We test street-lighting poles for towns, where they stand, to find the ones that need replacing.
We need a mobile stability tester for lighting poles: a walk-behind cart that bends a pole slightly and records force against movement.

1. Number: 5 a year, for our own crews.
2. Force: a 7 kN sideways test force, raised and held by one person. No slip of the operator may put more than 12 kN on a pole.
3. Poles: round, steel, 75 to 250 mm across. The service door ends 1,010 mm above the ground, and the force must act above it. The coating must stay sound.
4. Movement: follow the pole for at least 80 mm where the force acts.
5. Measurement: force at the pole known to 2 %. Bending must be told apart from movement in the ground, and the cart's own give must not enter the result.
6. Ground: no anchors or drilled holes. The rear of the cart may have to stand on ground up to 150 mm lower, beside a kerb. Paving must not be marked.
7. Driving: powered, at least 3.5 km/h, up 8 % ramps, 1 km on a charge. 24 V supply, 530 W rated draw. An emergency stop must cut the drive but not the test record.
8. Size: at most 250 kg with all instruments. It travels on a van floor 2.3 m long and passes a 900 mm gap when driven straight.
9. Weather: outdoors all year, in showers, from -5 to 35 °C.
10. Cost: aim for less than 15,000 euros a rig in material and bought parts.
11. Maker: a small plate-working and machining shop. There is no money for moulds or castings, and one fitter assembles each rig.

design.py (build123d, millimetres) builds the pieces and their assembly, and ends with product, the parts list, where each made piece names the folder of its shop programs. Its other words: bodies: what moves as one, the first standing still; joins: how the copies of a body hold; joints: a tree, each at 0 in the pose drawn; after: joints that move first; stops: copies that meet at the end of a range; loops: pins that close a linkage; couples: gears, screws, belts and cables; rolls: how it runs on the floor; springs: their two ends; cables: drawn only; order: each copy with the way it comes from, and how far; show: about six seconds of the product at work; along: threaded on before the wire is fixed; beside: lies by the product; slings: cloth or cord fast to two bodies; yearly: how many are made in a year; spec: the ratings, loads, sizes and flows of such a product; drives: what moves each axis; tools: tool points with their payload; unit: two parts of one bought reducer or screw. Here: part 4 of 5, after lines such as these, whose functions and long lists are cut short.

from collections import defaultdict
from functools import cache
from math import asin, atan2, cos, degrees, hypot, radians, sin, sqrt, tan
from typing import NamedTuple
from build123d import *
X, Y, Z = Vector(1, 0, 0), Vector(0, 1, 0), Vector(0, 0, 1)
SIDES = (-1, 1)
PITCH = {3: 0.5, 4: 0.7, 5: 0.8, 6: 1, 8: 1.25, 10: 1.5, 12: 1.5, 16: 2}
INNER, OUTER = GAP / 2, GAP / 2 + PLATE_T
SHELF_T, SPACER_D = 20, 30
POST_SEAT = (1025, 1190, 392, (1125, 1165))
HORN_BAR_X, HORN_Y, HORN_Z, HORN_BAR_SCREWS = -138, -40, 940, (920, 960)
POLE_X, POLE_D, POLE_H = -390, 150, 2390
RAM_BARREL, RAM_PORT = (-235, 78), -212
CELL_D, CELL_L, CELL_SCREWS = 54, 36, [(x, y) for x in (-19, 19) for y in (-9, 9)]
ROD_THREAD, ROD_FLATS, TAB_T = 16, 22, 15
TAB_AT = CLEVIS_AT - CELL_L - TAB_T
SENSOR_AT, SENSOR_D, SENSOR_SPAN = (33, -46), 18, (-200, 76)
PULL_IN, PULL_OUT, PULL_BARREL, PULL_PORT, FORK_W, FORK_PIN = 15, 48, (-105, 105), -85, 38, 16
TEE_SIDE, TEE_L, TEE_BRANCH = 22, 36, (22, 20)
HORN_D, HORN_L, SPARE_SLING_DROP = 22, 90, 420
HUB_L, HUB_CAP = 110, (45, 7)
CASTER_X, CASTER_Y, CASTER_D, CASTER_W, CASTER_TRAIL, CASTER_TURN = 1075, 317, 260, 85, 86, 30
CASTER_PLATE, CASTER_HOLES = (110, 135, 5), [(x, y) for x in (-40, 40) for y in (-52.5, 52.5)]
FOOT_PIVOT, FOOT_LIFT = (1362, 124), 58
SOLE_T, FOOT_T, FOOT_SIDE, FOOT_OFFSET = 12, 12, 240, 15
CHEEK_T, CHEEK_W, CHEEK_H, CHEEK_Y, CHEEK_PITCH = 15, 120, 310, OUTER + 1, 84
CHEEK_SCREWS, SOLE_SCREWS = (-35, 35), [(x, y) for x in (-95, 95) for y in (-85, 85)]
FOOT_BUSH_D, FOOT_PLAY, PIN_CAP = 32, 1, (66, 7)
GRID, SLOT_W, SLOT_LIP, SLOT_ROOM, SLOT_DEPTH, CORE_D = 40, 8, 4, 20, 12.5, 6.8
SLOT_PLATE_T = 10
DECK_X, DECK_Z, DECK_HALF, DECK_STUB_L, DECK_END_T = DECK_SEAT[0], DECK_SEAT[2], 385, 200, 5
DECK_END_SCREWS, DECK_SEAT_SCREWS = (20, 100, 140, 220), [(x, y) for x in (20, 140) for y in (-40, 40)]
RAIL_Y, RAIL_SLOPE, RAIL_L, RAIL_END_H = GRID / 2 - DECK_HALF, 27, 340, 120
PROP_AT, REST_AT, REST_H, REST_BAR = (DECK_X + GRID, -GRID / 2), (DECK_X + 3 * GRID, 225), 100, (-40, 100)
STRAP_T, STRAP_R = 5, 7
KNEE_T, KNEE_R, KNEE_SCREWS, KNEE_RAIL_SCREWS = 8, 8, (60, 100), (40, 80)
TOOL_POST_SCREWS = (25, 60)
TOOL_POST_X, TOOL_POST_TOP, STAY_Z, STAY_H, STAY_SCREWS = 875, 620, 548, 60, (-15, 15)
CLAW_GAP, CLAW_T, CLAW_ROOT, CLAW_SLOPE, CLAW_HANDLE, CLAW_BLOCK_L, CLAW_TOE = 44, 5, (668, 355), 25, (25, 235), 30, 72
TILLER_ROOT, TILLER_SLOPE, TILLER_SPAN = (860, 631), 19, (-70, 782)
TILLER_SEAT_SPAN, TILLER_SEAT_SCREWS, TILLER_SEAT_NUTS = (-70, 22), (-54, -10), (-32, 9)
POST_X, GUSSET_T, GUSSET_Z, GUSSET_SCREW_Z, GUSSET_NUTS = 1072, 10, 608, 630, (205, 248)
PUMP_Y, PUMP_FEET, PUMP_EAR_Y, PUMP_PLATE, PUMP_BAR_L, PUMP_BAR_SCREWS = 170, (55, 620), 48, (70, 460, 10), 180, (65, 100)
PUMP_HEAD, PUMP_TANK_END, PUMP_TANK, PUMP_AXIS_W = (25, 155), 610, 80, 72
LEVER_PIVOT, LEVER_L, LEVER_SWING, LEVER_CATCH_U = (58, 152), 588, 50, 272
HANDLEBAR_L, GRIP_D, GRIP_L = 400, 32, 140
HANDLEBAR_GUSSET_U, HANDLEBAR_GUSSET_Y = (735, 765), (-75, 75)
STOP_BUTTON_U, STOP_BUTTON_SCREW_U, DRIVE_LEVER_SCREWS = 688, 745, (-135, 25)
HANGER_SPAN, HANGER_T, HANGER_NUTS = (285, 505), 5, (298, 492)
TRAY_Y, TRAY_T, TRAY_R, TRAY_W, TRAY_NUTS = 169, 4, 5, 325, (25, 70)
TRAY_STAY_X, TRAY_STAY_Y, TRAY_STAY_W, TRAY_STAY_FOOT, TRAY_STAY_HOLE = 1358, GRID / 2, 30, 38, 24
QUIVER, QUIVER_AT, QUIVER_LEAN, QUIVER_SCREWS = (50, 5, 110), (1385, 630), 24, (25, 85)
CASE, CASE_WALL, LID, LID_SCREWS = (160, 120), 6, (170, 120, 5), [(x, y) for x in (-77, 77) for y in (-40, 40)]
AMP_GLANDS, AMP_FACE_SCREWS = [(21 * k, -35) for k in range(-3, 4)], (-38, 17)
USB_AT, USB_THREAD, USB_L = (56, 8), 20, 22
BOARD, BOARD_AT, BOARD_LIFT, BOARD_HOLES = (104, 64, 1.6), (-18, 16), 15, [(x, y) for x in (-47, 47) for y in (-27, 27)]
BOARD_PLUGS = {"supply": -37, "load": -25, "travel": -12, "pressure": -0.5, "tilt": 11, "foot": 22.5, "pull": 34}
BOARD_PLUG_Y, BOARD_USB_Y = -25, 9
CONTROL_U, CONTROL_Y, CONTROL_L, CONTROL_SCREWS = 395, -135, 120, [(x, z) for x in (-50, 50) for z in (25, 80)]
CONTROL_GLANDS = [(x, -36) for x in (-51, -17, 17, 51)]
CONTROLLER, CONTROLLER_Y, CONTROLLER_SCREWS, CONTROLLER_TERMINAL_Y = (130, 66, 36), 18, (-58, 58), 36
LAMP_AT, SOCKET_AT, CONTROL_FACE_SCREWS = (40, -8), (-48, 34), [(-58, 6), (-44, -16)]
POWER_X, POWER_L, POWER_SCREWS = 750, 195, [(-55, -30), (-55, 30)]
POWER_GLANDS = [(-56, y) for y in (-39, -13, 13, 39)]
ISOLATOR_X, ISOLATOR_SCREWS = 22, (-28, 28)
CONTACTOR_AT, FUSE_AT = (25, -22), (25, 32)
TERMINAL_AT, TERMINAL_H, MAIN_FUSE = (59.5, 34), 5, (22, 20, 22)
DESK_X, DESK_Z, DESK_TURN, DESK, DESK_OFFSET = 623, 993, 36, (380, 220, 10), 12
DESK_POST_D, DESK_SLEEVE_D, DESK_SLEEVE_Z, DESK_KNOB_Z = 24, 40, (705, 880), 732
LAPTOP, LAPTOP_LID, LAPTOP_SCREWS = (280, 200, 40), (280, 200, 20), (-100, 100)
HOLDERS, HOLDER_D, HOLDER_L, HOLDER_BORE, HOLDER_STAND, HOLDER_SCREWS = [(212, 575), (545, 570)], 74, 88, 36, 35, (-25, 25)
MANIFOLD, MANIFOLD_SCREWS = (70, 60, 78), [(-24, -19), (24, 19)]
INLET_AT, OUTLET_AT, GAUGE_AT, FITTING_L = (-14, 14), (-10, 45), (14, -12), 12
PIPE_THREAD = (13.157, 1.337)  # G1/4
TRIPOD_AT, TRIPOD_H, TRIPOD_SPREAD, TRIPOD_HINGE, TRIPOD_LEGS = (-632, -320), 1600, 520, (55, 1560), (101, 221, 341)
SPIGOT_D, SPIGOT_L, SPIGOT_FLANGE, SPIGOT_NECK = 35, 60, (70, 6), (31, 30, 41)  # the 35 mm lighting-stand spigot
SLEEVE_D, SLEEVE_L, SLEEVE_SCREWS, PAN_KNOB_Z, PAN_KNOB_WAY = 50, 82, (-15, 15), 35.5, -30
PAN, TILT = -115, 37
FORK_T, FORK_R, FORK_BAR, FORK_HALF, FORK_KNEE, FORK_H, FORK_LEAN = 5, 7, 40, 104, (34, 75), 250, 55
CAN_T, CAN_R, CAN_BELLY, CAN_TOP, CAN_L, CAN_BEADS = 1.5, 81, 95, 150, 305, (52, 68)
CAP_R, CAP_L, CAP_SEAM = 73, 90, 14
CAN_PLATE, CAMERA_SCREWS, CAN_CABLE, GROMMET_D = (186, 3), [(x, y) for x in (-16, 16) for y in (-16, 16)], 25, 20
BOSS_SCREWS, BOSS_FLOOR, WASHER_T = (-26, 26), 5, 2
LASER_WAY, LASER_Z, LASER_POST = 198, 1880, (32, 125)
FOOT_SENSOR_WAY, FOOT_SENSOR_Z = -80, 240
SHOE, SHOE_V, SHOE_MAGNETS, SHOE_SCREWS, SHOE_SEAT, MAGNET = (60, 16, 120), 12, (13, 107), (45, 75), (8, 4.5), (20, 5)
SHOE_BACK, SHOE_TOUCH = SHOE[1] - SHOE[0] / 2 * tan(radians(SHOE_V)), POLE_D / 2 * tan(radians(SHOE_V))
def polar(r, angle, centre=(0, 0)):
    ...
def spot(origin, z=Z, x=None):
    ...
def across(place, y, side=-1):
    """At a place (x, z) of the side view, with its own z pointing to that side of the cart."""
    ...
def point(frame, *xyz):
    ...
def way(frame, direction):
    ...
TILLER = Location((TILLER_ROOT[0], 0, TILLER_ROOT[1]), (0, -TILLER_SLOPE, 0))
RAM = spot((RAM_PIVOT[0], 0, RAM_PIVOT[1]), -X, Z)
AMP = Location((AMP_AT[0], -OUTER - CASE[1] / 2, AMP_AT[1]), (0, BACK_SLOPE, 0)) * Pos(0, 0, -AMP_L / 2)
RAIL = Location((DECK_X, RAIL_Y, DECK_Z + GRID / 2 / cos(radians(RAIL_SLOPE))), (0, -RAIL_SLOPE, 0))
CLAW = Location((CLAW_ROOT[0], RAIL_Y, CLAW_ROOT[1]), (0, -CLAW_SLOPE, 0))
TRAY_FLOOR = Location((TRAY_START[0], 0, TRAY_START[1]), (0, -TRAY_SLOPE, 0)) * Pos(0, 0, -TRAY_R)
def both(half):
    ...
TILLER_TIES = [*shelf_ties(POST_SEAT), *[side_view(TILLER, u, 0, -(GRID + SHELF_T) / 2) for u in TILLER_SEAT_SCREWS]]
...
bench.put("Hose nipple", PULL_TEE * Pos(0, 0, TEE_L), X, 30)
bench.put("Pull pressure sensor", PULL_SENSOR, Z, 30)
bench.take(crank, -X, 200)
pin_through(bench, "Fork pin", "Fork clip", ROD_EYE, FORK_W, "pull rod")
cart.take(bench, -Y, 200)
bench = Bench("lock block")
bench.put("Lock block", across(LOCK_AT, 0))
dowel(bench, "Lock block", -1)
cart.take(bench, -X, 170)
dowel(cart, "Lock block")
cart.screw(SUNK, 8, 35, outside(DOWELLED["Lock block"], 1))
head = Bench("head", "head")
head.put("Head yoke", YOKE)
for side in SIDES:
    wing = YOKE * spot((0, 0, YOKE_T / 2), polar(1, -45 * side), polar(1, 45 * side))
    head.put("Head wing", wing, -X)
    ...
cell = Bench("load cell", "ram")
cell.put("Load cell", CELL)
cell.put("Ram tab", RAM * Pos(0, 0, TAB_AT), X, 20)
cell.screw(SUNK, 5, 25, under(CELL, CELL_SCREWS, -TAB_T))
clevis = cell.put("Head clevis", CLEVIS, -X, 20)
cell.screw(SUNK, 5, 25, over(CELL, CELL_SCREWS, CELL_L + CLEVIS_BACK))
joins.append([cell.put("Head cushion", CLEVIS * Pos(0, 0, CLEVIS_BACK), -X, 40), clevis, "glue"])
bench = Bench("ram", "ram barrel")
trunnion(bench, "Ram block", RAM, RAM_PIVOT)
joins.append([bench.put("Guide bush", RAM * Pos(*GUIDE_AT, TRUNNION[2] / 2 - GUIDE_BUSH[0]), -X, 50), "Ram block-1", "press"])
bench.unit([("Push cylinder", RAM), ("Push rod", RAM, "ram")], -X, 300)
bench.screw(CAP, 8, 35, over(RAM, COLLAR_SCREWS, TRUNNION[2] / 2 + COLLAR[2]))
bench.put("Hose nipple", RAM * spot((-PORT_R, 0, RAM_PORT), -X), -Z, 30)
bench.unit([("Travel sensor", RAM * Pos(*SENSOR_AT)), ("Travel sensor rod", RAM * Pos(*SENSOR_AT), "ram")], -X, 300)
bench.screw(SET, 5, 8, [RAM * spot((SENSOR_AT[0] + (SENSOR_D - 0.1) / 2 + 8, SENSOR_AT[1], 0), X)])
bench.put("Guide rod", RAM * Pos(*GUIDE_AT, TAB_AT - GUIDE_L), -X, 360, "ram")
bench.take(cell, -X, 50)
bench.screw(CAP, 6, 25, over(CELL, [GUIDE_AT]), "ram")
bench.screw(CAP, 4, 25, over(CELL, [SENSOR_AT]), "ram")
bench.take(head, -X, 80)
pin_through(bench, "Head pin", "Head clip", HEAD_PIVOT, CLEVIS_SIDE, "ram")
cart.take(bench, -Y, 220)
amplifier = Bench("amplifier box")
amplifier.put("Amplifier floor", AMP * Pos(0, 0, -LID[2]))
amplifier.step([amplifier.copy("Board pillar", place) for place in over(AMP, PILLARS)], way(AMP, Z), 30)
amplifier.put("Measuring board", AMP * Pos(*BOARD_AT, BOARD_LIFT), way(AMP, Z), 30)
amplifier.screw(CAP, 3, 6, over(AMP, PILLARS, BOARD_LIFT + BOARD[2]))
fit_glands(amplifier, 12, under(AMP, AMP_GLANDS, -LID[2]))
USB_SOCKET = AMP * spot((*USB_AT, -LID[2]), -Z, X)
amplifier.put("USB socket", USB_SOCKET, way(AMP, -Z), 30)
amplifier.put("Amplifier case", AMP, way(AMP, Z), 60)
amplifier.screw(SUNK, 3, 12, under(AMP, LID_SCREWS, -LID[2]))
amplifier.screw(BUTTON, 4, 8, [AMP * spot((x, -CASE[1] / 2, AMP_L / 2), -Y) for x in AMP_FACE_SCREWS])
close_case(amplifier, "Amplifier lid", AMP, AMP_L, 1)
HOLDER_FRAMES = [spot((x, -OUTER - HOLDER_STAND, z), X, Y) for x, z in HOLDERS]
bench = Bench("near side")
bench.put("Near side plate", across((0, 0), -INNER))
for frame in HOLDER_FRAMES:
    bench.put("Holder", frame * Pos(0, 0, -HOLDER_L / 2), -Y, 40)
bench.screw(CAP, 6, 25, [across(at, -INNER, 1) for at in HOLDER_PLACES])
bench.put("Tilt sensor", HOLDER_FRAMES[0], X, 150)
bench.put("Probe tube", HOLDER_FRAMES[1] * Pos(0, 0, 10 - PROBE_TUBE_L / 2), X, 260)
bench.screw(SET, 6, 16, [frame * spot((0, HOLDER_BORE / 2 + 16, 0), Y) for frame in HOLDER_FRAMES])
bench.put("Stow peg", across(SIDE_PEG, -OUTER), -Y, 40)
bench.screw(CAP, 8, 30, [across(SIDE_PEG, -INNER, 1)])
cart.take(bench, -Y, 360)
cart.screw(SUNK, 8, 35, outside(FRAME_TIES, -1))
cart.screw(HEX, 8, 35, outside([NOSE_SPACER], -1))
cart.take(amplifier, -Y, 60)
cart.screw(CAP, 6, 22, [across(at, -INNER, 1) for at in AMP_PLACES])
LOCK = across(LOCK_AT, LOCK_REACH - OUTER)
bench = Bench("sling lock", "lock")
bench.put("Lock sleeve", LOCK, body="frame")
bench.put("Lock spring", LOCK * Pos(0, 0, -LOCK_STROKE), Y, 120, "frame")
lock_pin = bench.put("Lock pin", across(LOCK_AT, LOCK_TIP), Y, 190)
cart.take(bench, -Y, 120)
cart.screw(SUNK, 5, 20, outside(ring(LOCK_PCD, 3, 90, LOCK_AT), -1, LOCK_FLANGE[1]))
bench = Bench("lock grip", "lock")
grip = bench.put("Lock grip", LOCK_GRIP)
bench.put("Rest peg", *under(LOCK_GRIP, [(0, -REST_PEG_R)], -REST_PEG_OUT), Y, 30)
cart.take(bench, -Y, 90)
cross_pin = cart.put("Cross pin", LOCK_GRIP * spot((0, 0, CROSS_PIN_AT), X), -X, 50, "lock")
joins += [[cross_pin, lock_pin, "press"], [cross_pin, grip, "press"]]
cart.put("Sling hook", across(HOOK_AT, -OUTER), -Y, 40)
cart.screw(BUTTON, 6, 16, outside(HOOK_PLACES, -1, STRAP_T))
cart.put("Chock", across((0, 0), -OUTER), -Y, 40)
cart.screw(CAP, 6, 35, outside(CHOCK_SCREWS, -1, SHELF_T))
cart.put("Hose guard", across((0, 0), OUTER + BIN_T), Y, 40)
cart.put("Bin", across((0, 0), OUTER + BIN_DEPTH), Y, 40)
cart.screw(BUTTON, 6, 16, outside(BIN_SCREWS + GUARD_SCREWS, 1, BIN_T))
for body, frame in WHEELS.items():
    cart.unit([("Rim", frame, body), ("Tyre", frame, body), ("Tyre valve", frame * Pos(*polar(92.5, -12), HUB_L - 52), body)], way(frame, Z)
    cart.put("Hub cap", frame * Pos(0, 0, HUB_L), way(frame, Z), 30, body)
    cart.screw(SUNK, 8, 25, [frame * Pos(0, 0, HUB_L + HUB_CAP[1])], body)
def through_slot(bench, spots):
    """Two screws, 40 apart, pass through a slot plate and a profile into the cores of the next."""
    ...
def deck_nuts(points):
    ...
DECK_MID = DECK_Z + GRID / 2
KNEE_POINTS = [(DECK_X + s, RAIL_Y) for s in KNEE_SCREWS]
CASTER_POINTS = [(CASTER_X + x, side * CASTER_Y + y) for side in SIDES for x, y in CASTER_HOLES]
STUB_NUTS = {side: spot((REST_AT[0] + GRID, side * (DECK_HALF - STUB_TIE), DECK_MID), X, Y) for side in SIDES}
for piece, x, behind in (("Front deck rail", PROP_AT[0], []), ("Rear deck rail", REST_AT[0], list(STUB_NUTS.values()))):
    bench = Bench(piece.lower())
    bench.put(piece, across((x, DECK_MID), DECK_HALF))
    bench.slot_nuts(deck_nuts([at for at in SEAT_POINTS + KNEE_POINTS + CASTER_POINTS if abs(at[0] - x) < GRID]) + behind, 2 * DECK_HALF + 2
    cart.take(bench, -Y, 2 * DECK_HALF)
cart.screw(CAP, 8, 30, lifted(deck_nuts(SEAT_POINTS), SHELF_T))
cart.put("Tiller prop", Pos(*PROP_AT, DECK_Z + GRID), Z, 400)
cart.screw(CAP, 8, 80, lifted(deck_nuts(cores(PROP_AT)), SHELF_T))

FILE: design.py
for side, end in zip(SIDES, ("near", "far")):
    bench = Bench(f"{end} deck stub")
    bench.put("Deck stub", across((DECK_X + 5 * GRID, DECK_MID), side * DECK_HALF, -side))
    bench.slot_nuts(deck_nuts([(x, y) for x, y in CASTER_POINTS if x > CASTER_X and y * side > 0]), DECK_STUB_L + 20)
    cart.take(bench, Y * side, DECK_STUB_L + 20)
    cart.put("Stub plate", STUB_NUTS[side] * Pos(-GRID / 2, 0, 2 * GRID), X, 20)
    cart.screw(CAP, 8, 100, lifted([STUB_NUTS[side]], 2 * GRID + SLOT_PLATE_T))
    cart.put("Deck end", across((DECK_X, DECK_MID), side * DECK_HALF, side), Y * side, 30)
    cart.screw(BUTTON, 8, 25, [across((DECK_X + x, DECK_MID), side * (DECK_HALF + DECK_END_T), side) for x in DECK_END_SCREWS])
    swivel = Pos(CASTER_X, side * CASTER_Y)
    fork = swivel * Rot(0, 0, CASTER_TURN)
    cart.unit([("Caster plate", swivel), ("Caster fork", fork, f"{end} caster"),
               ("Caster wheel", fork * across((CASTER_TRAIL, CASTER_D / 2), 0), f"{end} caster wheel")], Y * side, 250)
    for x, y in CASTER_HOLES:
        cart.screw(HEX, 8, 16, lifted(deck_nuts([(CASTER_X + x, side * CASTER_Y + y)]), CASTER_PLATE[2]), path=[[0, 0, -17], [x, y, 0]])
REST_TOP = DECK_Z + 2 * GRID + REST_H
cart.put("Rest post", Pos(*REST_AT, DECK_Z + GRID), Z, 40)
through_slot(cart, deck_nuts(cores(REST_AT)))
cart.put("Rest bar", spot((REST_AT[0] + REST_BAR[0], REST_AT[1], REST_TOP - GRID / 2), X, Z), Z, 40)
through_slot(cart, [Pos(*at, REST_TOP) for at in cores(REST_AT)])

# Tool rail with the claw
RAIL_FOOT = -GRID / 2 * tan(radians(RAIL_SLOPE))
TOOL_POST = Location((TOOL_POST_X, RAIL_Y, TOOL_POST_CORNER), (0, -RAIL_SLOPE, 0)) * Pos(-TOOL_POST_SET, 0, 0)
knee_nuts = under(RAIL, [(RAIL_FOOT - s, 0) for s in KNEE_RAIL_SCREWS], -GRID / 2)
post_nuts = over(TOOL_POST, [(-s, 0) for s in TOOL_POST_SCREWS])
claw = Bench("claw")
claw.put("Claw block", CLAW)
claw.put("Claw handle", CLAW * spot((CLAW_BLOCK_L / 2, 0, 0), X), way(CLAW, X), 30)
claw.screw(CAP, 8, 50, [CLAW * spot((-CLAW_BLOCK_L / 2, 0, 0), -X)])
claw.put("Claw cheek", across((0, 0), RAIL_Y + CLAW_GAP / 2 + CLAW_T), Y, 30)
claw.put("Claw toe", CLAW_TOE_AT, -Y, 60)
claw.put("Claw cheek", across((0, 0), RAIL_Y - CLAW_GAP / 2), -Y, 30)
claw.screw(BUTTON, 6, 12, [across(at, RAIL_Y + side * (CLAW_GAP / 2 + CLAW_T), side) for side in SIDES for at in CLAW_SCREWS])
bench = Bench("tool rail")
bench.put("Tool rail", RAIL * spot((-RAIL_L, 0, 0), X, Z))
bench.slot_nuts(knee_nuts + post_nuts, 160)
bench.put("Rail knee", spot((DECK_X + KNEE_SET, RAIL_Y, DECK_Z - KNEE_T), Z, -Y), -Z, 40)
bench.screw(BUTTON, 8, 20, lifted(knee_nuts, KNEE_T))
bench.put("Tool post", TOOL_POST * Rot(0, 0, 90), Z, 40)
bench.screw(BUTTON, 8, 16, lifted(post_nuts, STRAP_T))
bench.take(claw, way(CLAW, -X), 120)
bench.put("Rail end", RAIL * spot((-RAIL_L, 0, -GRID / 2), -X, Z), way(RAIL, -X), 60)
bench.screw(BUTTON, 8, 25, [RAIL * spot((-RAIL_L - STRAP_T, 0, 0), -X)])
bench.put("Claw knob", RAIL * spot((-RAIL_L - STRAP_T, 0, CLAW_TOE), -X), way(RAIL, -X), 40)
cart.take(bench, -Y, 120)
cart.screw(BUTTON, 8, 20, lifted(deck_nuts(KNEE_POINTS), KNEE_T))
cart.put("Post stay", spot((TOOL_POST_X, -OUTER - STRAP_R - STRAP_T, STAY_Z), X, Z), -Y, 330)
cart.screw(BUTTON, 6, 16, outside(STAY_PLACES, -1, STRAP_T))
cart.screw(BUTTON, 6, 20, [spot((TOOL_POST_X - STRAP_T, RAIL_Y, STAY_Z + z), -X) for z in STAY_SCREWS])
cart.step([cart.copy("Lock nut", spot((TOOL_POST_X + STRAP_T, RAIL_Y, STAY_Z + z), X)) for z in STAY_SCREWS], X, 25)

# Foot
SOLE = Pos(FOOT_PIVOT[0] + FOOT_OFFSET, 0, 0)
bench = Bench("foot", "foot")
bench.put("Foot plate", SOLE * Pos(0, 0, SOLE_T))
for y in (CHEEK_Y + CHEEK_T, -CHEEK_Y):
    bench.put("Foot cheek", across(FOOT_PIVOT, y), Z, 40)
bench.screw(SUNK, 8, 30, under(SOLE, CHEEK_PLACES, SOLE_T))
bench.put("Foot sole", SOLE, -Z, 40)
bench.screw(SUNK, 6, 30, under(SOLE, SOLE_SCREWS))
cart.take(bench, X, 220)
cart.put("Foot pin", across(FOOT_PIVOT, CHEEK_Y + CHEEK_T), -Y, 210, "foot")
for side in SIDES:
    cap = across(FOOT_PIVOT, side * (CHEEK_Y + CHEEK_T), side)
    cart.put("Pin cap", cap, Y * side, 20, "foot")
    cart.screw(SUNK, 8, 20, lifted([cap], PIN_CAP[1]), "foot")

# Tiller
UP, BACK = way(TILLER, Z), way(TILLER, X)
CONTROL = TILLER * across((CONTROL_U, -GRID / 2 - HANGER_T - CASE[1] / 2), CONTROL_Y + CONTROL_L)
control = Bench("control box")
control.put("Control back", CONTROL * Pos(0, 0, -LID[2]))
control.put("Motor controller", CONTROL * Pos(0, CONTROLLER_Y), -Y, 60)
control.screw(CAP, 4, 10, over(CONTROL, [(x, CONTROLLER_Y) for x in CONTROLLER_SCREWS], 5))
fit_glands(control, 16, under(CONTROL, CONTROL_GLANDS, -LID[2]))
control.put("Control case", CONTROL, -Y, 80)
control.screw(SUNK, 3, 12, under(CONTROL, LID_SCREWS, -LID[2]))
close_case(control, "Control face", CONTROL, CONTROL_L, 1)
control.screw(BUTTON, 4, 8, over(CONTROL, CONTROL_FACE_SCREWS, CONTROL_L + LID[2]))
control.put("Lamp", CONTROL * Pos(*LAMP_AT, CONTROL_L + LID[2]), -Y, 40)
control.put("Charging socket", CONTROL * Pos(*SOCKET_AT, CONTROL_L + LID[2]), -Y, 40)
control.put("Box hanger", TILLER * Pos(0, 0, -GRID / 2 - HANGER_T), UP, 30)
control.screw(SUNK, 5, 10, [CONTROL * spot((x, CASE[1] / 2 + HANGER_T, z), Y) for x, z in CONTROL_SCREWS])

LANES = both(GRID / 2)
seat_nuts = under(TILLER, [(u, y) for u in TILLER_SEAT_NUTS for y in LANES], -GRID / 2)
hanger_nuts = under(TILLER, [(u, y) for u in HANGER_NUTS for y in LANES], -GRID / 2)
stay_nuts = under(TILLER, [(STAY_NUT_U, TRAY_STAY_Y)], -GRID / 2)
plate_nuts = over(TILLER, [(u, y) for u in PUMP_FEET for y in LANES], GRID / 2)
button_nuts = over(TILLER, [(STOP_BUTTON_SCREW_U, y) for y in LANES], GRID / 2)
gusset_nuts = [TILLER * across((u, 0), -GRID) for u in GUSSET_NUTS]
upright_nuts = [spot((x, -GRID, z), -Y, Z) for x, z in GUSSET_SCREWS[:2]]
tray_nuts = [TILLER * spot((PUMP_FEET[1], TRAY_Y - TRAY_T - TRAY_R - s, -GRID / 2), -Z, Y) for s in TRAY_NUTS]
HANDLEBAR = TILLER * Pos(HANDLEBAR_U, 0, 0)
end_nuts = under(TILLER, [(u, y) for u in HANDLEBAR_GUSSET_U for y in LANES], -GRID / 2)
bar_end_nuts = [HANDLEBAR * spot((0, y, -GRID / 2), -Z, Y) for y in HANDLEBAR_GUSSET_Y]
lever_nuts = [HANDLEBAR * spot((0, y, GRID / 2), Z, Y) for y in DRIVE_LEVER_SCREWS]

post = Bench("tiller post")
post.put("Tiller post", Pos(POST_X, -GRID / 2, POST_SEAT[2]))
post.slot_nuts(upright_nuts, 120)
post.put("Post seat", on_floor(POST_SEAT), -Z, 30)
post.screw(CAP, 8, 40, under(on_floor(POST_SEAT), [(POST_X + dx, -GRID / 2) for dx in LANES]))

handlebar = Bench("handlebar")
handlebar.put("Handlebar", HANDLEBAR * across((0, 0), HANDLEBAR_L / 2))
handlebar.slot_nuts(lever_nuts + bar_end_nuts, HANDLEBAR_L)
for side in SIDES:
    end = HANDLEBAR * across((0, 0), side * HANDLEBAR_L / 2, side)
    handlebar.screw(SET, 8, 40, lifted([end], 20))
    handlebar.put("Handle grip", end, Y * side, 40)
DRIVE_BOX = HANDLEBAR * Pos(0, 0, GRID / 2)
handlebar.unit([("Drive lever box", DRIVE_BOX), ("Drive lever", DRIVE_BOX * Pos(DRIVE_LEVER_TAPS[0].at))], UP, 40)
handlebar.screw(BUTTON, 8, 16, lifted(lever_nuts, 5))

bench = Bench("tiller")
bench.put("Tiller beam", TILLER * spot((TILLER_SPAN[0], 0, 0), X, Y))
bench.slot_nuts(seat_nuts + hanger_nuts + stay_nuts + end_nuts + plate_nuts + button_nuts + gusset_nuts, 900)
bench.put("Tiller seat", TILLER * Pos(0, 0, -GRID / 2 - SHELF_T), -UP, 30)
bench.screw(CAP, 8, 30, lifted(seat_nuts, SHELF_T))
bench.take(post, -Z, 60)
bench.put("Tiller gusset", across((0, 0), -GRID), -Y, 30)
bench.screw(BUTTON, 8, 20, lifted(gusset_nuts + upright_nuts, GUSSET_T))
bench.take(control, -UP, 60)
bench.screw(BUTTON, 8, 16, lifted(hanger_nuts, HANGER_T))
for piece, u in zip(("Front pump plate", "Rear pump plate"), PUMP_FEET):
    bench.put(piece, TILLER * Pos(u, 0, GRID / 2), UP, 30)
bench.screw(CAP, 8, 20, lifted(plate_nuts, PUMP_PLATE[2]))
for side, end in zip(SIDES, ("near", "far")):
    bar, bar_nuts = Bench(f"{end} pump bar"), [TILLER * spot((PUMP_FEET[1], side * y, GRID / 2), Z, Y) for y in PUMP_BAR_SCREWS]
    bar.put("Pump bar", TILLER * across((PUMP_FEET[1], 0), side * GRID, side))
    bar.slot_nuts(bar_nuts + tray_nuts * (side > 0), PUMP_BAR_L + 20)
    bench.take(bar, Y * side, 220)
    bench.screw(CAP, 8, 20, lifted(bar_nuts, PUMP_PLATE[2]))
PUMPS = {"near": TILLER * Pos(0, -PUMP_Y, 0), "far": TILLER * Pos(0, PUMP_Y, 0)}
for end, pump in PUMPS.items():
    lever = pump * Pos(LEVER_PIVOT[0], 0, LEVER_PIVOT[1])
    bench.unit([("Pump head", pump), ("Pump tank", pump), ("Pump end", pump), ("Release knob", pump * across(RELEASE_AT, -38) * Rot(0, 0, -12)),
                ("Pump lever", lever, f"{end} lever"), ("Pump lever cap", lever * spot((LEVER_L - 8, 0, 0), X), f"{end} lever")], UP, 60)
bench.screw(CAP, 6, 16, over(TILLER, [(u, y) for u in PUMP_FEET for y in PUMP_SCREWS], PUMP_BASE + 8))
STOP_BUTTON = TILLER * Pos(STOP_BUTTON_U, 0, GRID / 2)
bench.unit([("Stop button housing", STOP_BUTTON), ("Stop button", STOP_BUTTON * Pos(0, 0, 30))], UP, 40)
bench.screw(BUTTON, 8, 16, lifted(button_nuts, 5))
bench.take(handlebar, BACK, 60)
through_slot(bench, [HANDLEBAR * spot((GRID / 2, y, 0), X) for y in LANES])
bench.put("Handlebar gusset", TILLER * Pos(0, 0, -GRID / 2 - GUSSET_T), -UP, 30)
bench.screw(BUTTON, 8, 20, lifted(end_nuts + bar_end_nuts, GUSSET_T))
bench.put("Rear tray", across((0, 0), TRAY_Y), Y, 360)
bench.screw(BUTTON, 8, 16, lifted(tray_nuts, TRAY_T))
bench.put("Tray stay", spot((TRAY_STAY_X, TRAY_STAY_Y, STAY_WEB[0]), X, Y), path=[[25, 0, 0], [0, -220, 0]])
bench.screw(BUTTON, 8, 16, lifted(stay_nuts, TRAY_T))
bench.screw(BUTTON, 6, 16, under(TRAY_FLOOR, [(STAY_BOLT, TRAY_STAY_Y)], -TRAY_T))
bench.put("Lock nut", TRAY_FLOOR * Pos(STAY_BOLT, TRAY_STAY_Y, TRAY_T), way(TRAY_FLOOR, Z), 20)
bench.put("Quiver", spot((QUIVER_AT[0], TRAY_Y - TRAY_T - QUIVER[0] / 2, QUIVER_AT[1]), (-sin(radians(QUIVER_LEAN)), 0, cos(radians(QUIVER_LEAN))), Y), X, 150)
bench.screw(BUTTON, 5, 10, [across(at, TRAY_Y, 1) for at in QUIVER_PLACES])
cart.take(bench, Z, 900)
for side in SIDES:
    cart.screw(SUNK, 8, 35, outside(TILLER_TIES, side))

# Desk
DESK_AT = Location((DESK_X, 0, DESK_Z), DESK_TURN)
LAPTOP_AT = DESK_AT * Pos(DESK_OFFSET, 0, DESK[2])
LID_AT = LAPTOP_AT * Pos(0, 78, LAPTOP[2] + 10) * Rot(90, 0, 0)
bench = Bench("desk")
bench.put("Desk post", Pos(DESK_X, 0, DESK_SLEEVE_Z[0]))
bench.put("Desk", DESK_AT, Z, 30)
bench.screw(SUNK, 8, 35, [DESK_AT * Pos(0, 0, DESK[2])])
bench.unit([("Laptop base", LAPTOP_AT), ("Laptop deck", LAPTOP_AT * Pos(0, 0, LAPTOP[2] - 10)), ("Laptop lid", LID_AT), ("Laptop screen", LID_AT)], Z, 30)
bench.screw(CAP, 5, 20, under(DESK_AT, [(DESK_OFFSET + x, 0) for x in LAPTOP_SCREWS]))
cart.take(bench, Z, 560)
cart.put("Desk knob", across((DESK_X, DESK_KNOB_Z), -DESK_POST_D / 2 - DESK_KNOB_STUD), -Y, 100)


# At the pole
def shoe_on_pole(bench, heading, z):
    frame = Location((POLE_X, 0, z), heading - 90) * Pos(0, POLE_D / 2 / cos(radians(SHOE_V)), 0)
    shoe = bench.put("Magnet shoe", frame)
    for seat in MAGNET_SEATS:
        magnet = bench.put("Magnet", frame * seat, way(frame * seat, -Z), 10)
        joins.extend([[magnet, shoe, "glue"], [magnet, pole, "magnet"]])
    return frame, [frame * spot((0, SHOE_SEAT[1], height), -Y) for height in SHOE_SCREWS]


pole = cart.put("Pole", Pos(POLE_X, 0, 0), -X, 200)
# The one sling is laid round the pole and reeved through its choker and the webbing lock, the other hung over the horn
cart.put("Choker hook", Pos(POLE_X, 0, 0) * CHOKE, -Y, 100)
cart.put("Foot sling", Pos(POLE_X, 0, 0), in_place="threaded")
joins.append([cart.put("Spare sling", spot((HORN_BAR_X - SHELF_T / 2 - HORN_L + 11, HORN_Y, HORN_Z), X, Y), in_place="threaded"), horn, "rests"])

bench = Bench("foot sensor")
frame, spots = shoe_on_pole(bench, FOOT_SENSOR_WAY, FOOT_SENSOR_Z + 10)
FOOT_SENSOR = frame * Pos(0, SHOE_BACK + FOOT_SENSOR_R, -10)
bench.put("Foot sensor", FOOT_SENSOR, way(frame, Y), 30)
bench.screw(CAP, 4, 16, spots)
cart.take(bench, way(frame, Y), 80)

bench = Bench("laser stand")
frame, spots = shoe_on_pole(bench, LASER_WAY, LASER_Z)
ARM = frame * Pos(0, SHOE_BACK + LASER_POST[0] / 2, 0)
bench.put("Laser post", ARM, way(frame, Y), 30)
bench.screw(CAP, 4, 16, spots)
bench.unit([("Laser arm stem", ARM), ("Laser arm collar", ARM), ("Laser arm joint", ARM), ("Laser grip", ARM),
            ("Laser", ARM * spot(LASER_AT + LASER_AIM * 10, LASER_AIM))], -Z, 30)
cart.take(bench, way(frame, Y), 80)

# Tripod and camera can
TRIPOD = Pos(*TRIPOD_AT)
PAN_AT = TRIPOD * Location((0, 0, TRIPOD_H + SPIGOT_FLANGE[1]), PAN)
CAN = PAN_AT * Pos(-FORK_LEAN, 0, SLEEVE_L + FORK_T + FORK_H) * Rot(0, TILT, 0)
BARREL = CAN * spot((0, 0, CAN_TOP), -Z, X)
CAP_AT = CAN * Pos(0, 0, CAN_TOP - CAN_L + CAP_SEAM - CAP_L)
BOSSES = [CAN * spot((0, 0, 0), Y * side, Z) for side in SIDES]
LEGS = [TRIPOD * Rot(0, 0, heading) * spot((TRIPOD_HINGE[0], 0, TRIPOD_HINGE[1]), (TRIPOD_HINGE[0] - TRIPOD_SPREAD, 0, TRIPOD_HINGE[1]),
                                           (TRIPOD_HINGE[1], 0, TRIPOD_SPREAD - TRIPOD_HINGE[0]))
        for heading in TRIPOD_LEGS]
cap = Bench("can cap", "can")
joins.append([cap.put("Can cap", CAP_AT), cap.put("Screen", CAP_AT, way(CAN, Z), 110), "glue"])
can = Bench("can", "can")
can.put("Can barrel", BARREL)
can.put("Grommet", BARREL * spot((CAN_R + CAN_T / 2 - 0.4, 0, CAN_CABLE), X), way(BARREL, X), 20)
can.put("Camera", BARREL, way(CAN, -Z), CAN_L + 10)
can.put("Can plate", CAN * Pos(0, 0, CAN_TOP + CAN_T), way(CAN, Z), 20)
can.screw(BUTTON, 4, 12, over(CAN, CAMERA_SCREWS, CAN_TOP + CAN_T + CAN_PLATE[1]))
for boss in BOSSES:
    bench = Bench(f"tilt boss {len(places['Tilt boss']) + 1}", "can")
    name = bench.put("Tilt boss", boss)
    joins.append([bench.put("Nut", boss * Pos(0, 0, FORK_HALF - WASHER_T - BOSS_FLOOR - NUT_T), way(boss, -Z), 30), name, "glue"])
    can.take(bench, way(boss, Z), 30)
    can.screw(TAPPING, 3.5, 13, over(boss, [(x, 0) for x in BOSS_SCREWS], BOSS_R + BOSS_EAR))
    joins.append([can.put("Friction washer", boss * Pos(0, 0, FORK_HALF - WASHER_T), way(boss, Z), 20), name, "glue"])
can.take(cap, way(CAN, -Z), 40)
can.screw(TAPPING, 3.5, 9.5, [CAP_AT * spot(out * CAP_OUT + Z * (CAP_L - CAP_SEAM / 2), out) for out in SEAM_WAYS])
bench = Bench("camera stand", "pan")
bench.unit([("Tripod head", TRIPOD, "frame"), *[(piece, leg, "frame") for piece in ("Upper leg", "Lower leg", "Leg clamp", "Leg shoe") for leg in LEGS]])
bench.put("Spigot", TRIPOD * Pos(0, 0, TRIPOD_H), Z, 30, "frame")
bench.put("Pan sleeve", PAN_AT, Z, 80)
knob = Vector(*polar(1, PAN_KNOB_WAY))
bench.put("Pan knob", PAN_AT * spot(knob * (SPIGOT_NECK[0] / 2 + PAN_KNOB_STUD) + Z * PAN_KNOB_Z, knob), way(PAN_AT, knob), 30)
bench.put("Can yoke", PAN_AT * Pos(0, 0, SLEEVE_L), Z, 30)
bench.screw(BUTTON, 6, 16, over(PAN_AT, [(0, y) for y in SLEEVE_SCREWS], SLEEVE_L + FORK_T))
bench.take(can, Z, 320)
for boss in BOSSES:
    bench.put("Tilt knob", boss * Pos(0, 0, FORK_HALF + FORK_T), way(boss, Z), 30, "can")
cart.take(bench, (-1, -0.8, 0), 900)


# ---------------------------------------------------------------- hoses and cables


def via(frame, xyz, direction, body="frame"):
    """A place that a cable passes in a given direction, both in that frame."""
    return body, point(frame, *xyz), way(frame, direction)


def cable(d, finish, *route):
    """Through places with a direction, or through plain points (x, y, z) of the frame, where it follows its neighbours."""
    route = [place if isinstance(place[0], str) else ("frame", Vector(place), None) for place in route]
    runs = [(b[1] - a[1]).normalized() for a, b in zip(route, route[1:])]
    ways = [given or (runs[max(k - 1, 0)] + runs[min(k, len(runs) - 1)]).normalized() for k, (_, _, given) in enumerate(route)]
    return {"d": d, "finish": finish, "through": [[body, numbers(place), numbers(heading)] for (body, place, _), heading in zip(route, ways)]}


def backwards(route):
    return [(place[0], place[1], place[2] and -place[2]) if isinstance(place[0], str) else place for place in route[::-1]]


def out_of_power_box(k):
    return [via(POWER, (*POWER_GLANDS[k], POWER_L + z), Z) for z in (-15, 34)]


def out_of_control_box(k):
    x, y = CONTROL_GLANDS[k]
    bend = (CONTROLLER_TERMINAL_Y - y) / 2
    return [via(CONTROL, (x, CONTROLLER_TERMINAL_Y, CONTROLLER[2]), Z), via(CONTROL, (x, y + bend, CONTROLLER[2] + bend), -Y),
            *[via(CONTROL, (x, y, z), -Z) for z in (CONTROLLER[2], -34)]]

def out_of_amplifier(k):
    """From the board's plug k."""
    (x, y), plug, plug_y = AMP_GLANDS[k], BOARD_AT[0] + list(BOARD_PLUGS.values())[k], BOARD_AT[1] + BOARD_PLUG_Y
    return [via(AMP, (plug, plug_y, BOARD_LIFT + BOARD[2]), Z), via(AMP, (plug, plug_y, 34), Z),
            via(AMP, ((plug + x) / 2, (plug_y + y) / 2, 34 + hypot(x - plug, y - plug_y) / 2), Vector(x - plug, y - plug_y).normalized()),
            *[via(AMP, (x, y, z), -Z) for z in (34, -30)]]


def terminal(place, direction):
    """On the head of a battery's screw; the ring lug and its boot are left out"""
    return via(place, (0, 0, 5), direction)


def pump_port(end):
    return via(PUMPS[end], (PUMP_HEAD[0] - FITTING_L, 0, PUMP_PORT_W), -X)


BLACK, RED_LEAD, YELLOW_LEAD = "black rubber", "#c8202c plastic", "#e0c020 plastic"
HOSE_D, FITTING_TIP = 14, -PORT_R - FITTING_L
ISOLATOR_STUDS = [(ISOLATOR_X, y, POWER_L + LID[2] - 35) for y in (-10, 10)]
TILT_SENSOR_TAIL = -HOLDER_L / 2 - 42
TIE_ROUND_BAR = [(22, 18, -Z), (24.5, -15.5, -Z), (15.5, -24.5, -X), (-15.5, -24.5, -X), (-24.5, -15.5, Z), (-22, 18, Z)]

# 24 V, 12 Ah from two batteries in series, through a 60 A fuse on the plus terminal and the isolator to the fuse block, which has four ways
# and also carries the minus bar. A 6 mm2 strap bonds that bar to the frame, so that a plus lead on the frame blows its fuse.
#   40 A rail: contactor, then the five-core cable (2 x 4 mm2; coil, charge and key 0.75 mm2) to the 70 A motor controller.
#     That cable's minus core and the contactor's coil return to the minus bar.
#     Drive motor (21 A, 56 A peak) and its brake (1 A): the controller's motor and brake outputs, four-core cable (2 x 4 mm2, brake).
#   7.5 A rail: the charge core alone, to the charging socket's terminal on the controller (4 A charger, 30 V at most).
#   2 A key rail: the key core, which feeds the controller's logic and the stop button.
#     Drive lever with hold-to-run bar: the controller's throttle and enable inputs. Lamp: its lamp output.
#     Stop button: in series with the coil core and the contactor's coil, so that it cuts the drive and drops the brake while logging goes on.
#   2 A board rail: the measuring board, whose converter takes 9 to 72 V and gives 5 V, 0.5 A; its ground floats on the case.
#     Load cell: J2 and the bridge amplifier. Travel, pressure, tilt, foot and pull pressure sensors: J3 to J7 and inputs A0 to A4.
#     The cart touches the pole with its head and its sling alone, so the load cell feels the whole force, whichever pump makes it. The laptop takes
#     the moment as that force times the head's height over the middle of the sling's loop; the pull pressure only shows when the sling has bedded.
# 5 V USB from the laptop's own battery: the board's module and the camera. The laser has its own cell.
# Oil: the near hand pump feeds the push cylinder through the valve block, which throttles the way back; the far one feeds the pull cylinder.
#   Each pump holds its load on its check valve, and its relief and release valves open to its own tank.
cables = [
    # Hoses: near pump to valve block, valve block to push cylinder, far pump to pull cylinder
    cable(HOSE_D, BLACK, pump_port("near"), (790, -130, 652), (700, -96, 612), (590, -89, 610), (490, -89, 612), (425, -92, 628), (371, -94, 682),
          (312, -96, 763), (240, -84, 832), (160, -25, 860),
          via(VALVES, (*INLET_AT, MANIFOLD[2] + 90), -Z), via(VALVES, (*INLET_AT, MANIFOLD[2] + FITTING_L), -Z)),
    cable(HOSE_D, BLACK, via(VALVES, (MANIFOLD[0] / 2 + FITTING_L, *OUTLET_AT), X), (225, -45, 676), (265, -105, 670), (325, -128, 668), (380, -128, 705),
          (386, -126, 770), (342, -118, 835), (282, -70, 900), (228, -10, 985),
          via(RAM, (FITTING_TIP, 0, RAM_PORT), X, "ram barrel")),
    cable(HOSE_D, BLACK, pump_port("far"), (790, 165, 630), (782, 140, 515), (765, 72, 455), (705, 44, 500), (672, 44, 610), (590, 44, 700), (480, 44, 790),
          (330, 44, 915), (240, 42, 945), (175, 22, 905), via(PULL_TEE, (0, 0, TEE_L + FITTING_L), -Z, "pull barrel")),
    # Battery link, plus, minus; isolator to fuse, fuse to contactor; feeds of the control box and the measuring board
    cable(5, RED_LEAD, terminal(LINK_FRONT, Z), (440, -22, 238), (530, 22, 238), terminal(LINK_REAR, -Z)),
    cable(5, RED_LEAD, via(PLUS, (-10 - MAIN_FUSE[0] / 2, 0, MAIN_FUSE[2]), Z), (594, -39, 310), (636, -39, 395), (668, -39, 418),
          *backwards(out_of_power_box(0)), via(POWER, (-15, -25, 115), X), via(POWER, ISOLATOR_STUDS[0], Z)),
    cable(5, BLACK, terminal(MINUS, Z), (470, 44, 252), (590, 42, 290), (636, 40, 395), (668, 39, 418), *backwards(out_of_power_box(3)),
          via(POWER, (FUSE_AT[0] - 18, FUSE_AT[1], 28), -Z)),
    cable(5, RED_LEAD, via(POWER, ISOLATOR_STUDS[1], -Z), via(POWER, (*FUSE_AT, 28), -Z)),
    cable(5, RED_LEAD, via(POWER, (FUSE_AT[0] + 18, FUSE_AT[1], 28), Z), via(POWER, (FUSE_AT[0] + 18, 5, 92), -Y),
          via(POWER, (CONTACTOR_AT[0] + 18, CONTACTOR_AT[1], 60), -Z)),
    # The bond from the minus bar to the frame; the charge and key ways to the five-core cable's end
    cable(5, BLACK, via(POWER, (FUSE_AT[0] - 12, FUSE_AT[1] + 8, 28), Z), via(POWER, (-22, 42, 62), -X), via(POWER, (*POWER_SCREWS[1], 8), -Z)),
    *[cable(2, RED_LEAD, via(POWER, (FUSE_AT[0] + dx, FUSE_AT[1] - 9, 28), Z), via(POWER, (FUSE_AT[0] + dx - 5, 4, 74), -Y),
            via(POWER, (CONTACTOR_AT[0] + dx - 10, CONTACTOR_AT[1] + 14, 60), -Z)) for dx in (-8, 8)],
    # The returns to the minus bar: from the five-core cable's minus core, and from the contactor's coil
    cable(4, BLACK, via(POWER, (FUSE_AT[0] + 7, FUSE_AT[1] + 8, 28), Z), via(POWER, (FUSE_AT[0] + 7, 8, 96), -Y),
          via(POWER, (CONTACTOR_AT[0] - 8, CONTACTOR_AT[1], 60), -Z)),
    cable(2, BLACK, via(POWER, (FUSE_AT[0] + 12, FUSE_AT[1] + 8, 28), Z), via(POWER, (FUSE_AT[0] + 12, 2, 104), -Y),
          via(POWER, (CONTACTOR_AT[0] + 10, CONTACTOR_AT[1] - 14, 60), -Z)),
    cable(10, BLACK, via(POWER, (CONTACTOR_AT[0] - 15, CONTACTOR_AT[1], 60), Z), *out_of_power_box(2), (735, 13, 455), (860, 12, 470), (1010, 14, 500),
          (1120, 50, 530), (1185, 70, 600), (1235, 62, 632), *backwards(out_of_control_box(1))),
    cable(4, BLACK, via(POWER, (FUSE_AT[0] - 18, FUSE_AT[1] - 8, 28), Z), *out_of_power_box(1), (680, 0, 470), (650, 26, 600), (580, 28, 705), (480, 28, 790),
          (330, 25, 912), (250, -25, 975), (180, -40, 975), (135, -72, 975), (112, -135, 985), *backwards(out_of_amplifier(0))),
    # From the control box: motor and brake, drive lever, stop button, lamp and charging socket
    cable(10, BLACK, *out_of_control_box(0), (1198, 58, 615), (1110, 42, 570), (1010, 36, 530), (860, 26, 510), (740, -2, 505), (620, -2, 510), (537, -5, 470),
          (423, -10, 384), (280, -5, 350), via(MOTOR, (52, 0, 88), -X)),
    cable(5, BLACK, *out_of_control_box(2), (1310, 62, 700), (1400, 58, 775), (1465, 66, 785), (1505, 85, 745), (1545, 115, 745), (1555, 155, 800),
          via(DRIVE_BOX, (-34, 165, 15), Vector(0.5, 0, 0.87)), via(DRIVE_BOX, (0, 137, 28), -Y)),
    cable(5, BLACK, *out_of_control_box(3), (1345, 50, 700), (1410, 48, 760), (1475, 50, 812), via(STOP_BUTTON, (0, 56, -8), Z),
          via(STOP_BUTTON, (0, 25, 13), -Y)),
    *[cable(3, colour, via(CONTROL, (x + dx, y, CONTROL_L + LID[2] - 24), -Z), via(CONTROL, (to + dx, CONTROLLER_TERMINAL_Y, CONTROLLER[2]), -Z))
      for (x, y), to in ((LAMP_AT, 34), (SOCKET_AT, -34)) for dx, colour in ((-4, BLACK), (4, RED_LEAD))],
    # From the measuring board: load cell, with a loop for the ram's stroke; travel, pressure, tilt, foot and pull pressure sensors
    cable(4, BLACK, *out_of_amplifier(1), (130, -140, 965), (110, -72, 950), (70, -30, 965), (-10, -10, 975), (-45, -5, 935), (-54, 0, 903), (-80, 0, 885),
          (-106, 0, 910), (-114, 0, 975), (-150, 0, 1040),
          via(RAM, (-CELL_D / 2 - 8, 0, TAB_AT + TAB_T + CELL_L / 2), X, "ram")),
    cable(4, BLACK, *out_of_amplifier(2), (150, -135, 950), (185, -72, 965), (250, -46, 1040), (270, -46, 1130),
          via(RAM, (*SENSOR_AT, SENSOR_SPAN[0] - 10), Z, "ram barrel")),
    cable(4, BLACK, *out_of_amplifier(3), (160, -140, 915), (145, -72, 880), via(PRESSURE_SENSOR, (0, 0, GAUGE_L), -Z)),
    cable(3, YELLOW_LEAD, *out_of_amplifier(4), (185, -140, 900), (195, -72, 800), (198, -52, 720), (205, -52, 560), (200, -60, 490), (165, -90, 478),
          (135, -92, 420), (118, -92, 365), (98, -96, 400), (104, -100, 462), (72, -106, 491), (49, -110, 520), (62, -113, 556), (92, -115, 571),
          via(HOLDER_FRAMES[0], (0, 0, TILT_SENSOR_TAIL), Z)),
    cable(4, BLACK, *out_of_amplifier(5), (212, -145, 870), (208, -122, 748), (190, -105, 660), (134, -92, 612), (71, -92, 602), (13, -98, 560),
          (-2, -100, 476), (3, -100, 381), (-20, -102, 310), (-130, -112, 230),
          (-270, -125, 175), (-345, -112, 185), via(FOOT_SENSOR, (0, 0, 0), Z)),
    cable(4, BLACK, *out_of_amplifier(6), (228, -150, 905), (190, -100, 905), (160, -60, 960), (115, -22, 1020),
          *[via(PULL_SENSOR, (0, 0, GAUGE_L + z), -Z, "pull barrel") for z in (22, 0)]),
    # A red cord through two lightening holes, and the tail of its tie
    cable(8, RED_LEAD, (385, -52, 960), (396, -78, 946), (420, -92, 918), (455, -88, 882), (492, -92, 854), (514, -78, 840), (526, -52, 830)),
    cable(4, BLACK, (492, -84, 872), (478, -97, 845), (460, -94, 808), (441, -92, 764)),
    # Red ties round the near pump bar, and a red cord under the handlebar
    *[cable(3, RED_LEAD, *[via(TILLER, (PUMP_FEET[1] + u, y, w), heading) for u, w, heading in TIE_ROUND_BAR]) for y in (-165, -50)],
    cable(6, RED_LEAD, *[numbers(point(HANDLEBAR, 0, y, -GRID / 2 - drop)) for y, drop in ((-195, 3), (-185, 22), (-160, 28), (-135, 18), (-125, 3))]),
    # The plugs in the tilt sensor's and the foot sensor's leads
    cable(12, "white plastic", (120, -92, 385), (116, -92, 348)),
    cable(12, BLACK, (-1, -100, 357), (-16, -101, 320)),
    # The probe tube's tag, and the tilt sensor's lanyard
    cable(5, RED_LEAD, (477, -115, 552), (477, -112, 520), (476, -112, 485)),
    cable(5, RED_LEAD, via(HOLDER_FRAMES[0], (0, 10, TILT_SENSOR_TAIL), -Z), (35, -112, 580), (-40, -106, 592), (-75, -101, 606),
          via(LOCK, (0, -18, LOCK_REACH + 20), Y)),
    # USB from the measuring board and from the camera, whose lead hangs free and is unplugged when the tripod is carried on
    cable(3, BLACK, via(AMP, (BOARD_AT[0] + BOARD[0] / 2 - 1, BOARD_AT[1] + BOARD_USB_Y, BOARD_LIFT + 5), X), via(AMP, (USB_AT[0], 34, 36), Z),
          via(AMP, (USB_AT[0], 21, 50), -Y), via(USB_SOCKET, (0, 0, -USB_L - 16), Z), via(USB_SOCKET, (0, 0, -USB_L), Z)),
    cable(4, BLACK, via(USB_SOCKET, (0, 0, -2), Z), via(USB_SOCKET, (0, 0, 35), Z), (240, -112, 890), (300, -72, 872), (375, -20, 885),
          (410, -30, 950), (422, -54, 1012), via(LAPTOP_AT, (-LAPTOP[0] / 2 - 25, 50, 22), X), via(LAPTOP_AT, (-LAPTOP[0] / 2, 50, 18), X)),
    cable(7, BLACK, via(BARREL, (22, 0, CAN_CABLE), X, "can"), via(BARREL, (BOSS_R + 6, 0, CAN_CABLE), X, "can"), (-700, -440, 1890), (-715, -400, 1760),
          (-725, -320, 1630), (-722, -280, 1480), (-690, -235, 1150), (-672, -115, 844),
          (-690, -120, 673), (-650, -140, 404), (-520, -190, 170), (-380, -205, 40), (-270, -170, 70), (-130, -122, 228), (-20, -112, 310), (3, -109, 381),
          (-2, -109, 476), (13, -107, 560), (68, -101, 608), (134, -100, 620),
          (186, -113, 662), (200, -113, 748), (212, -118, 850), (272, -76, 878), (360, -8, 880), (402, -6, 960), (402, -42, 1024),
          via(LAPTOP_AT, (-LAPTOP[0] / 2 - 25, 75, 22), X), via(LAPTOP_AT, (-LAPTOP[0] / 2, 75, 18), X)),
]

# ---------------------------------------------------------------- what is made and what is bought

AL, SHEET, PROFILE, STAINLESS, BRONZE = "aluminium 6061-T6", "aluminium 5052-H32", "aluminium 6063-T6", "stainless steel 303", "phosphor bronze"
STEEL, RED = "structural steel S355", "#b5202e paint"


def made(folder, material, finish=None, **more):
    return {"folder": folder, "material": material, **({"finish": finish} if finish else {}), **more}


def bought(name, finish, grams, material=None, threads=(), **more):
    return {"bought": name, "finish": finish, "grams": grams, **({"material": material} if material else {}), **({"threads": list(threads)} if threads else {}),
            **more}


def thread(male, d, start, end, pitch=None):
    return {"male": male, "d": d, "pitch": pitch or PITCH[d], "from": numbers(start), "to": numbers(end)}


def threads_of(holes):
    return [thread(False, h.d, h.at, h.at + h.along * h.size_depth, h.pitch) for h in holes]


def knob_of(name, m, stud, grams):
    return bought(name, "black plastic", grams, "PA6-GF30", [thread(True, m, (0, 0, 0), (0, 0, -stud))])


PUSH = "hydraulic cylinder 40/25 x 200, single-acting, spring return, collar mount, 250 bar"
PULLER = "hydraulic pull cylinder 40/25 x 63, single-acting, spring return, collar mount, rear port, fork end, 350 bar"
TRAVEL = "linear potentiometer 200 mm, 5 kohm, 5 V"
TRANSAXLE = "transaxle gear motor 24 V 400 W, 55:1, 1200 kg axle load, 30 mm shafts, with differential and spring-applied brake"
WHEEL = "pneumatic wheel 4.00-8, 6 ply, 600 kg standing, keyed hub 30"
CASTER = "swivel caster 260 x 85, pneumatic, 200 kg"
PUMP = "hydraulic hand pump 350 bar, 1.5 l, with release valve and adjustable relief valve set to 70 bar"
NOTEBOOK = "rugged laptop 10.4 inch with its own battery"
STAND = "aluminium surveying tripod, 5/8 inch centre screw"
LASER_ARM = "laser pointer 1 mW with its cell, on a jointed gauge arm M8"
DRIVE_LEVER = "wig-wag drive lever 5 kohm with hold-to-run bar"
STOPPER = "latching stop button in housing, 24 V 6 A"
ISOLATING = "battery isolator 24 V 100 A"
TOGGLE = "toggle clamp 1 kN"
CHOKE_SLING = "polyester webbing sling 50 mm x 2.4 m, 2 t, polyurethane-coated, with a sewn-in choker hook"
LEAD_SCREW = "lead screw Tr20x4 with a 12 mm journal, an end collar and a bronze flange nut"
PIPE_STUD = [thread(True, PIPE_THREAD[0], (0, 0, 0), (0, 0, -12), PIPE_THREAD[1])]
PANEL_THREAD = [thread(True, 16, (0, 0, 0), (0, 0, -12), 1.5)]

pieces = {
    "Near side plate": made("near_side_plate", AL),
    "Far side plate": made("far_side_plate", AL),
    "Flange bush": made("flange_bush", "brass C360"),
    "Spacer": made("spacer", AL),
    "Tail block": made("tail_block", AL),
    "Power block": made("power_block", AL),
    "Peg shelf": made("peg_shelf", AL),
    "Clamp shelf": made("clamp_shelf", AL),
    "Desk shelf": made("desk_shelf", AL),
    "Valve shelf": made("valve_shelf", AL),
    "Battery floor": made("battery_floor", AL),
    "Deck seat": made("deck_seat", AL),
    "Post seat": made("post_seat", AL),
    "Tiller seat": made("tiller_seat", AL),
    "Horn bar": made("horn_bar", AL),
    "Sling horn": made("sling_horn", AL),
    "Stow peg": made("stow_peg", AL),
    "Tail plate": made("tail_plate", AL),
    "Ram block": made("ram_block", AL),
    "Pull block": made("pull_block", AL),
    "Trunnion pin": made("trunnion_pin", STAINLESS),
    "Ram tab": made("ram_tab", AL),
    "Guide rod": made("guide_rod", STAINLESS),
    "Guide bush": made("guide_bush", BRONZE),
    "Head clevis": made("head_clevis", AL, "black paint"),
    "Head yoke": made("head_yoke", "aluminium 7075-T6"),
    "Head pin": made("head_pin", "alloy steel 42CrMo4", "zinc steel"),
    "Head cushion": made("head_cushion", "rubber EPDM", "black rubber"),
    "Ram buffer": made("ram_buffer", "rubber EPDM", "black rubber"),
    "Head wing": made("head_wing", AL, "black paint"),
    "Head pad": made("head_pad", "phenolic laminate", "#7a4a22 plastic"),
    "Crank": made("crank", STEEL, "zinc steel"),
    "Crank shaft": made("crank_shaft", STAINLESS),
    "Fork pin": made("fork_pin", STAINLESS),
    "Lock block": made("lock_block", AL),
    "Lock sleeve": made("lock_sleeve", STAINLESS),
    "Lock pin": made("lock_pin", "alloy steel 42CrMo4", "zinc steel"),
    "Lock spring": made("lock_spring", "stainless steel 304"),
    "Lock grip": made("lock_grip", "acetal (POM)", "black plastic"),
    "Hub cap": made("hub_cap", AL),
    "Foot cheek": made("foot_cheek", AL),
    "Foot plate": made("foot_plate", AL),
    "Foot sole": made("foot_sole", "phenolic laminate", "#8a5a2e plastic"),
    "Foot bush": made("foot_bush", BRONZE),
    "Foot slide": made("foot_slide", AL),
    "Jack bridge": made("jack_bridge", AL),
    "Jack bush": made("jack_bush", BRONZE),
    "Foot pin": made("foot_pin", STAINLESS),
    "Pin cap": made("pin_cap", AL),
    "Roller core": made("roller_core", "acetal (POM)", "#1f4f8f plastic"),
    "Front deck rail": made("front_deck_rail", PROFILE),
    "Rear deck rail": made("rear_deck_rail", PROFILE),
    "Rest post": made("rest_post", PROFILE),
    "Rest bar": made("rest_bar", PROFILE),
    "Tiller prop": made("tiller_prop", PROFILE),
    "Deck stub": made("deck_stub", PROFILE),
    "Deck end": made("deck_end", SHEET),
    "Slot plate": made("slot_plate", AL),
    "Stub plate": made("stub_plate", AL),
    "Tool rail": made("tool_rail", PROFILE),
    "Rail end": made("rail_end", SHEET),
    "Rail knee": made("rail_knee", STEEL, "zinc steel"),
    "Tool post": made("tool_post", STEEL, "zinc steel"),
    "Post stay": made("post_stay", STEEL, "zinc steel"),
    "Claw cheek": made("claw_cheek", "mild steel S235", RED),
    "Claw block": made("claw_block", AL, RED),
    "Claw toe": made("claw_toe", AL, RED),
    "Claw handle": made("claw_handle", AL, "dark grey paint"),
    "Chock": made("chock", AL, RED),
    "Tiller beam": made("tiller_beam", PROFILE),
    "Tiller post": made("tiller_post", PROFILE),
    "Tiller gusset": made("tiller_gusset", AL),
    "Front pump plate": made("front_pump_plate", AL),
    "Rear pump plate": made("rear_pump_plate", AL),
    "Pump bar": made("pump_bar", PROFILE),
    "Handlebar": made("handlebar", PROFILE),
    "Handlebar gusset": made("handlebar_gusset", AL),
    "Handle grip": made("handle_grip", AL),
    "Box hanger": made("box_hanger", SHEET),
    "Rear tray": made("rear_tray", SHEET),
    "Tray stay": made("tray_stay", SHEET),
    "Quiver": made("quiver", AL),
    "Amplifier case": made("amplifier_case", AL),
    "Control case": made("control_case", AL),
    "Power case": made("power_case", AL),
    "Amplifier floor": made("amplifier_floor", SHEET),
    "Amplifier lid": made("amplifier_lid", SHEET),
    "Control back": made("control_back", SHEET),
    "Control face": made("control_face", SHEET),
    "Power floor": made("power_floor", SHEET),
    "Power lid": made("power_lid", SHEET),
    "Measuring board": made("measuring_board", "FR4"),
    "Battery strap": made("battery_strap", SHEET, "black paint"),
    "Desk sleeve": made("desk_sleeve", AL, "black paint"),
    "Desk post": made("desk_post", AL),
    "Desk": made("desk", AL),
    "Holder": made("holder", AL),
    "Probe tube": made("probe_tube", "PVC", "white plastic"),
    "Sling hook": made("sling_hook", STEEL, "zinc steel"),
    "Bin": made("bin", SHEET, "dark grey paint"),
    "Hose guard": made("hose_guard", SHEET),
    "Spigot": made("spigot", STAINLESS),
    "Pan sleeve": made("pan_sleeve", AL),
    "Can yoke": made("can_yoke", SHEET),
    "Can barrel": made("can_barrel", "aluminium 1050-H14", "black paint"),
    "Can cap": made("can_cap", "aluminium 1050-H14", "black paint"),
    "Can plate": made("can_plate", SHEET, "black paint"),
    "Screen": made("screen", "acrylic", "white plastic"),
    "Tilt boss": made("tilt_boss", "PA12", "black plastic"),
    "Friction washer": made("friction_washer", "rubber EPDM", "black rubber"),
    "Magnet shoe": made("magnet_shoe", AL),
    "Laser post": made("laser_post", AL),
    "Push cylinder": bought(PUSH, "zinc steel", 3600, "mild steel S235", threads_of([port(RAM_PORT)])),
    "Push rod": bought(PUSH, "chrome", 1300, "steel C45", [thread(True, ROD_THREAD, (0, 0, TAB_AT), (0, 0, TAB_AT + TAB_T - 1))]),
    "Pull cylinder": bought(PULLER, "zinc steel", 2600, "mild steel S235", threads_of([port(PULL_PORT)])),
    "Pull rod": bought(PULLER, "chrome", 1400, "steel C45"),
    "Hose nipple": bought("hose nipple G1/4", "zinc steel", 30, "mild steel S235", PIPE_STUD),
    "Gauge tee": bought("adjustable run tee G1/4, 400 bar", "zinc steel", 110, "mild steel S235", PIPE_STUD + threads_of(TEE_TAPS)),
    "Load cell": bought("flange load cell 10 kN, side-load compensated, 4 x M5 a face, 350 ohm", "stainless steel", 550, "stainless steel 304",
                        threads_of(CELL_TAPS)),
    "Travel sensor": bought(TRAVEL, "aluminium", 130),
    "Travel sensor rod": bought(TRAVEL, "stainless steel", 50, threads=[thread(False, 4, (0, 0, TAB_AT), (0, 0, TAB_AT - 12))]),
    "Valve block": bought("throttle-check valve block G1/4 with gauge port, 250 bar", "black paint", 850, threads=threads_of(GAUGE_TAPS)),
    "Pressure sensor": bought("pressure sensor 100 bar, 5 V, G1/4", "stainless steel", 110, threads=PIPE_STUD),
    "Pull pressure sensor": bought("pressure sensor 400 bar, 5 V, G1/4", "stainless steel", 110, threads=PIPE_STUD),
    "Foot sling": bought(CHOKE_SLING, "#1d5a3c fabric", 360, "fabric"),
    "Choker hook": bought(CHOKE_SLING, "zinc steel", 170, "alloy steel 42CrMo4"),
    "Webbing lock": bought("webbing lock for 50 mm, 2.5 t, with fork end for a 16 mm pin", "zinc steel", 1200, "alloy steel 42CrMo4"),
    "Spare sling": bought("polyester webbing sling 50 mm, 2 t, endless", "#1d5a3c fabric", 170, "fabric"),
    "Pole": bought("steel lighting pole 150", "#8f9468 paint", 34000, "mild steel S235", prop=True),
    "Transaxle": bought(TRANSAXLE, "aluminium", 8000, "aluminium A380", threads_of(AXLE_TAPS)),
    "Drive motor": bought(TRANSAXLE, "black paint", 3800),
    "Half shaft": bought(TRANSAXLE, "steel", 1830, "steel C45", [thread(False, 8, (0, 0, HUB_L - 1), (0, 0, HUB_L - 25))]),
    "Rim": bought(WHEEL, "#b4bcc6 paint", 2400, "steel DC01"),
    "Tyre": bought(WHEEL, "black rubber", 3000, "rubber NR"),
    "Tyre valve": bought(WHEEL, "black rubber", 10),
    "Caster plate": bought(CASTER, "zinc steel", 1000, "steel DC01"),
    "Caster fork": bought(CASTER, "zinc steel", 1500, "steel DC01"),
    "Caster wheel": bought(CASTER, "black rubber", 1100),
    "Jack screw": bought(LEAD_SCREW, "stainless steel", 320, "stainless steel 304"),
    "Jack nut": bought(LEAD_SCREW, BRONZE, 160, BRONZE),
    "Handwheel": bought("flat aluminium handwheel 70 with handle, bore 12", "black paint", 125, "aluminium A380"),
    "Roller tyre": bought("polyurethane roller sleeve 70 x 51 x 102", "#a9cf8a plastic", 190, "TPU"),
    "Pump head": bought(PUMP, "black paint", 2100, threads=threads_of(RELEASE_TAPS)),
    "Pump tank": bought(PUMP, "aluminium", 2400),
    "Pump end": bought(PUMP, "dark grey paint", 300),
    "Release knob": bought(PUMP, "aluminium", 110, threads=[thread(True, 10, (0, 0, 0), (0, 0, -14))]),
    "Pump lever": bought(PUMP, "black paint", 650, threads=threads_of(LEVER_TAPS)),
    "Pump lever cap": bought(PUMP, "aluminium", 20, threads=[thread(True, 8, (0, 0, 0), (0, 0, -12))]),
    "Stop button housing": bought(STOPPER, "dark grey plastic", 90),
    "Stop button": bought(STOPPER, "#c8202c plastic", 20),
    "Drive lever box": bought(DRIVE_LEVER, "aluminium", 450, threads=threads_of(DRIVE_LEVER_TAPS)),
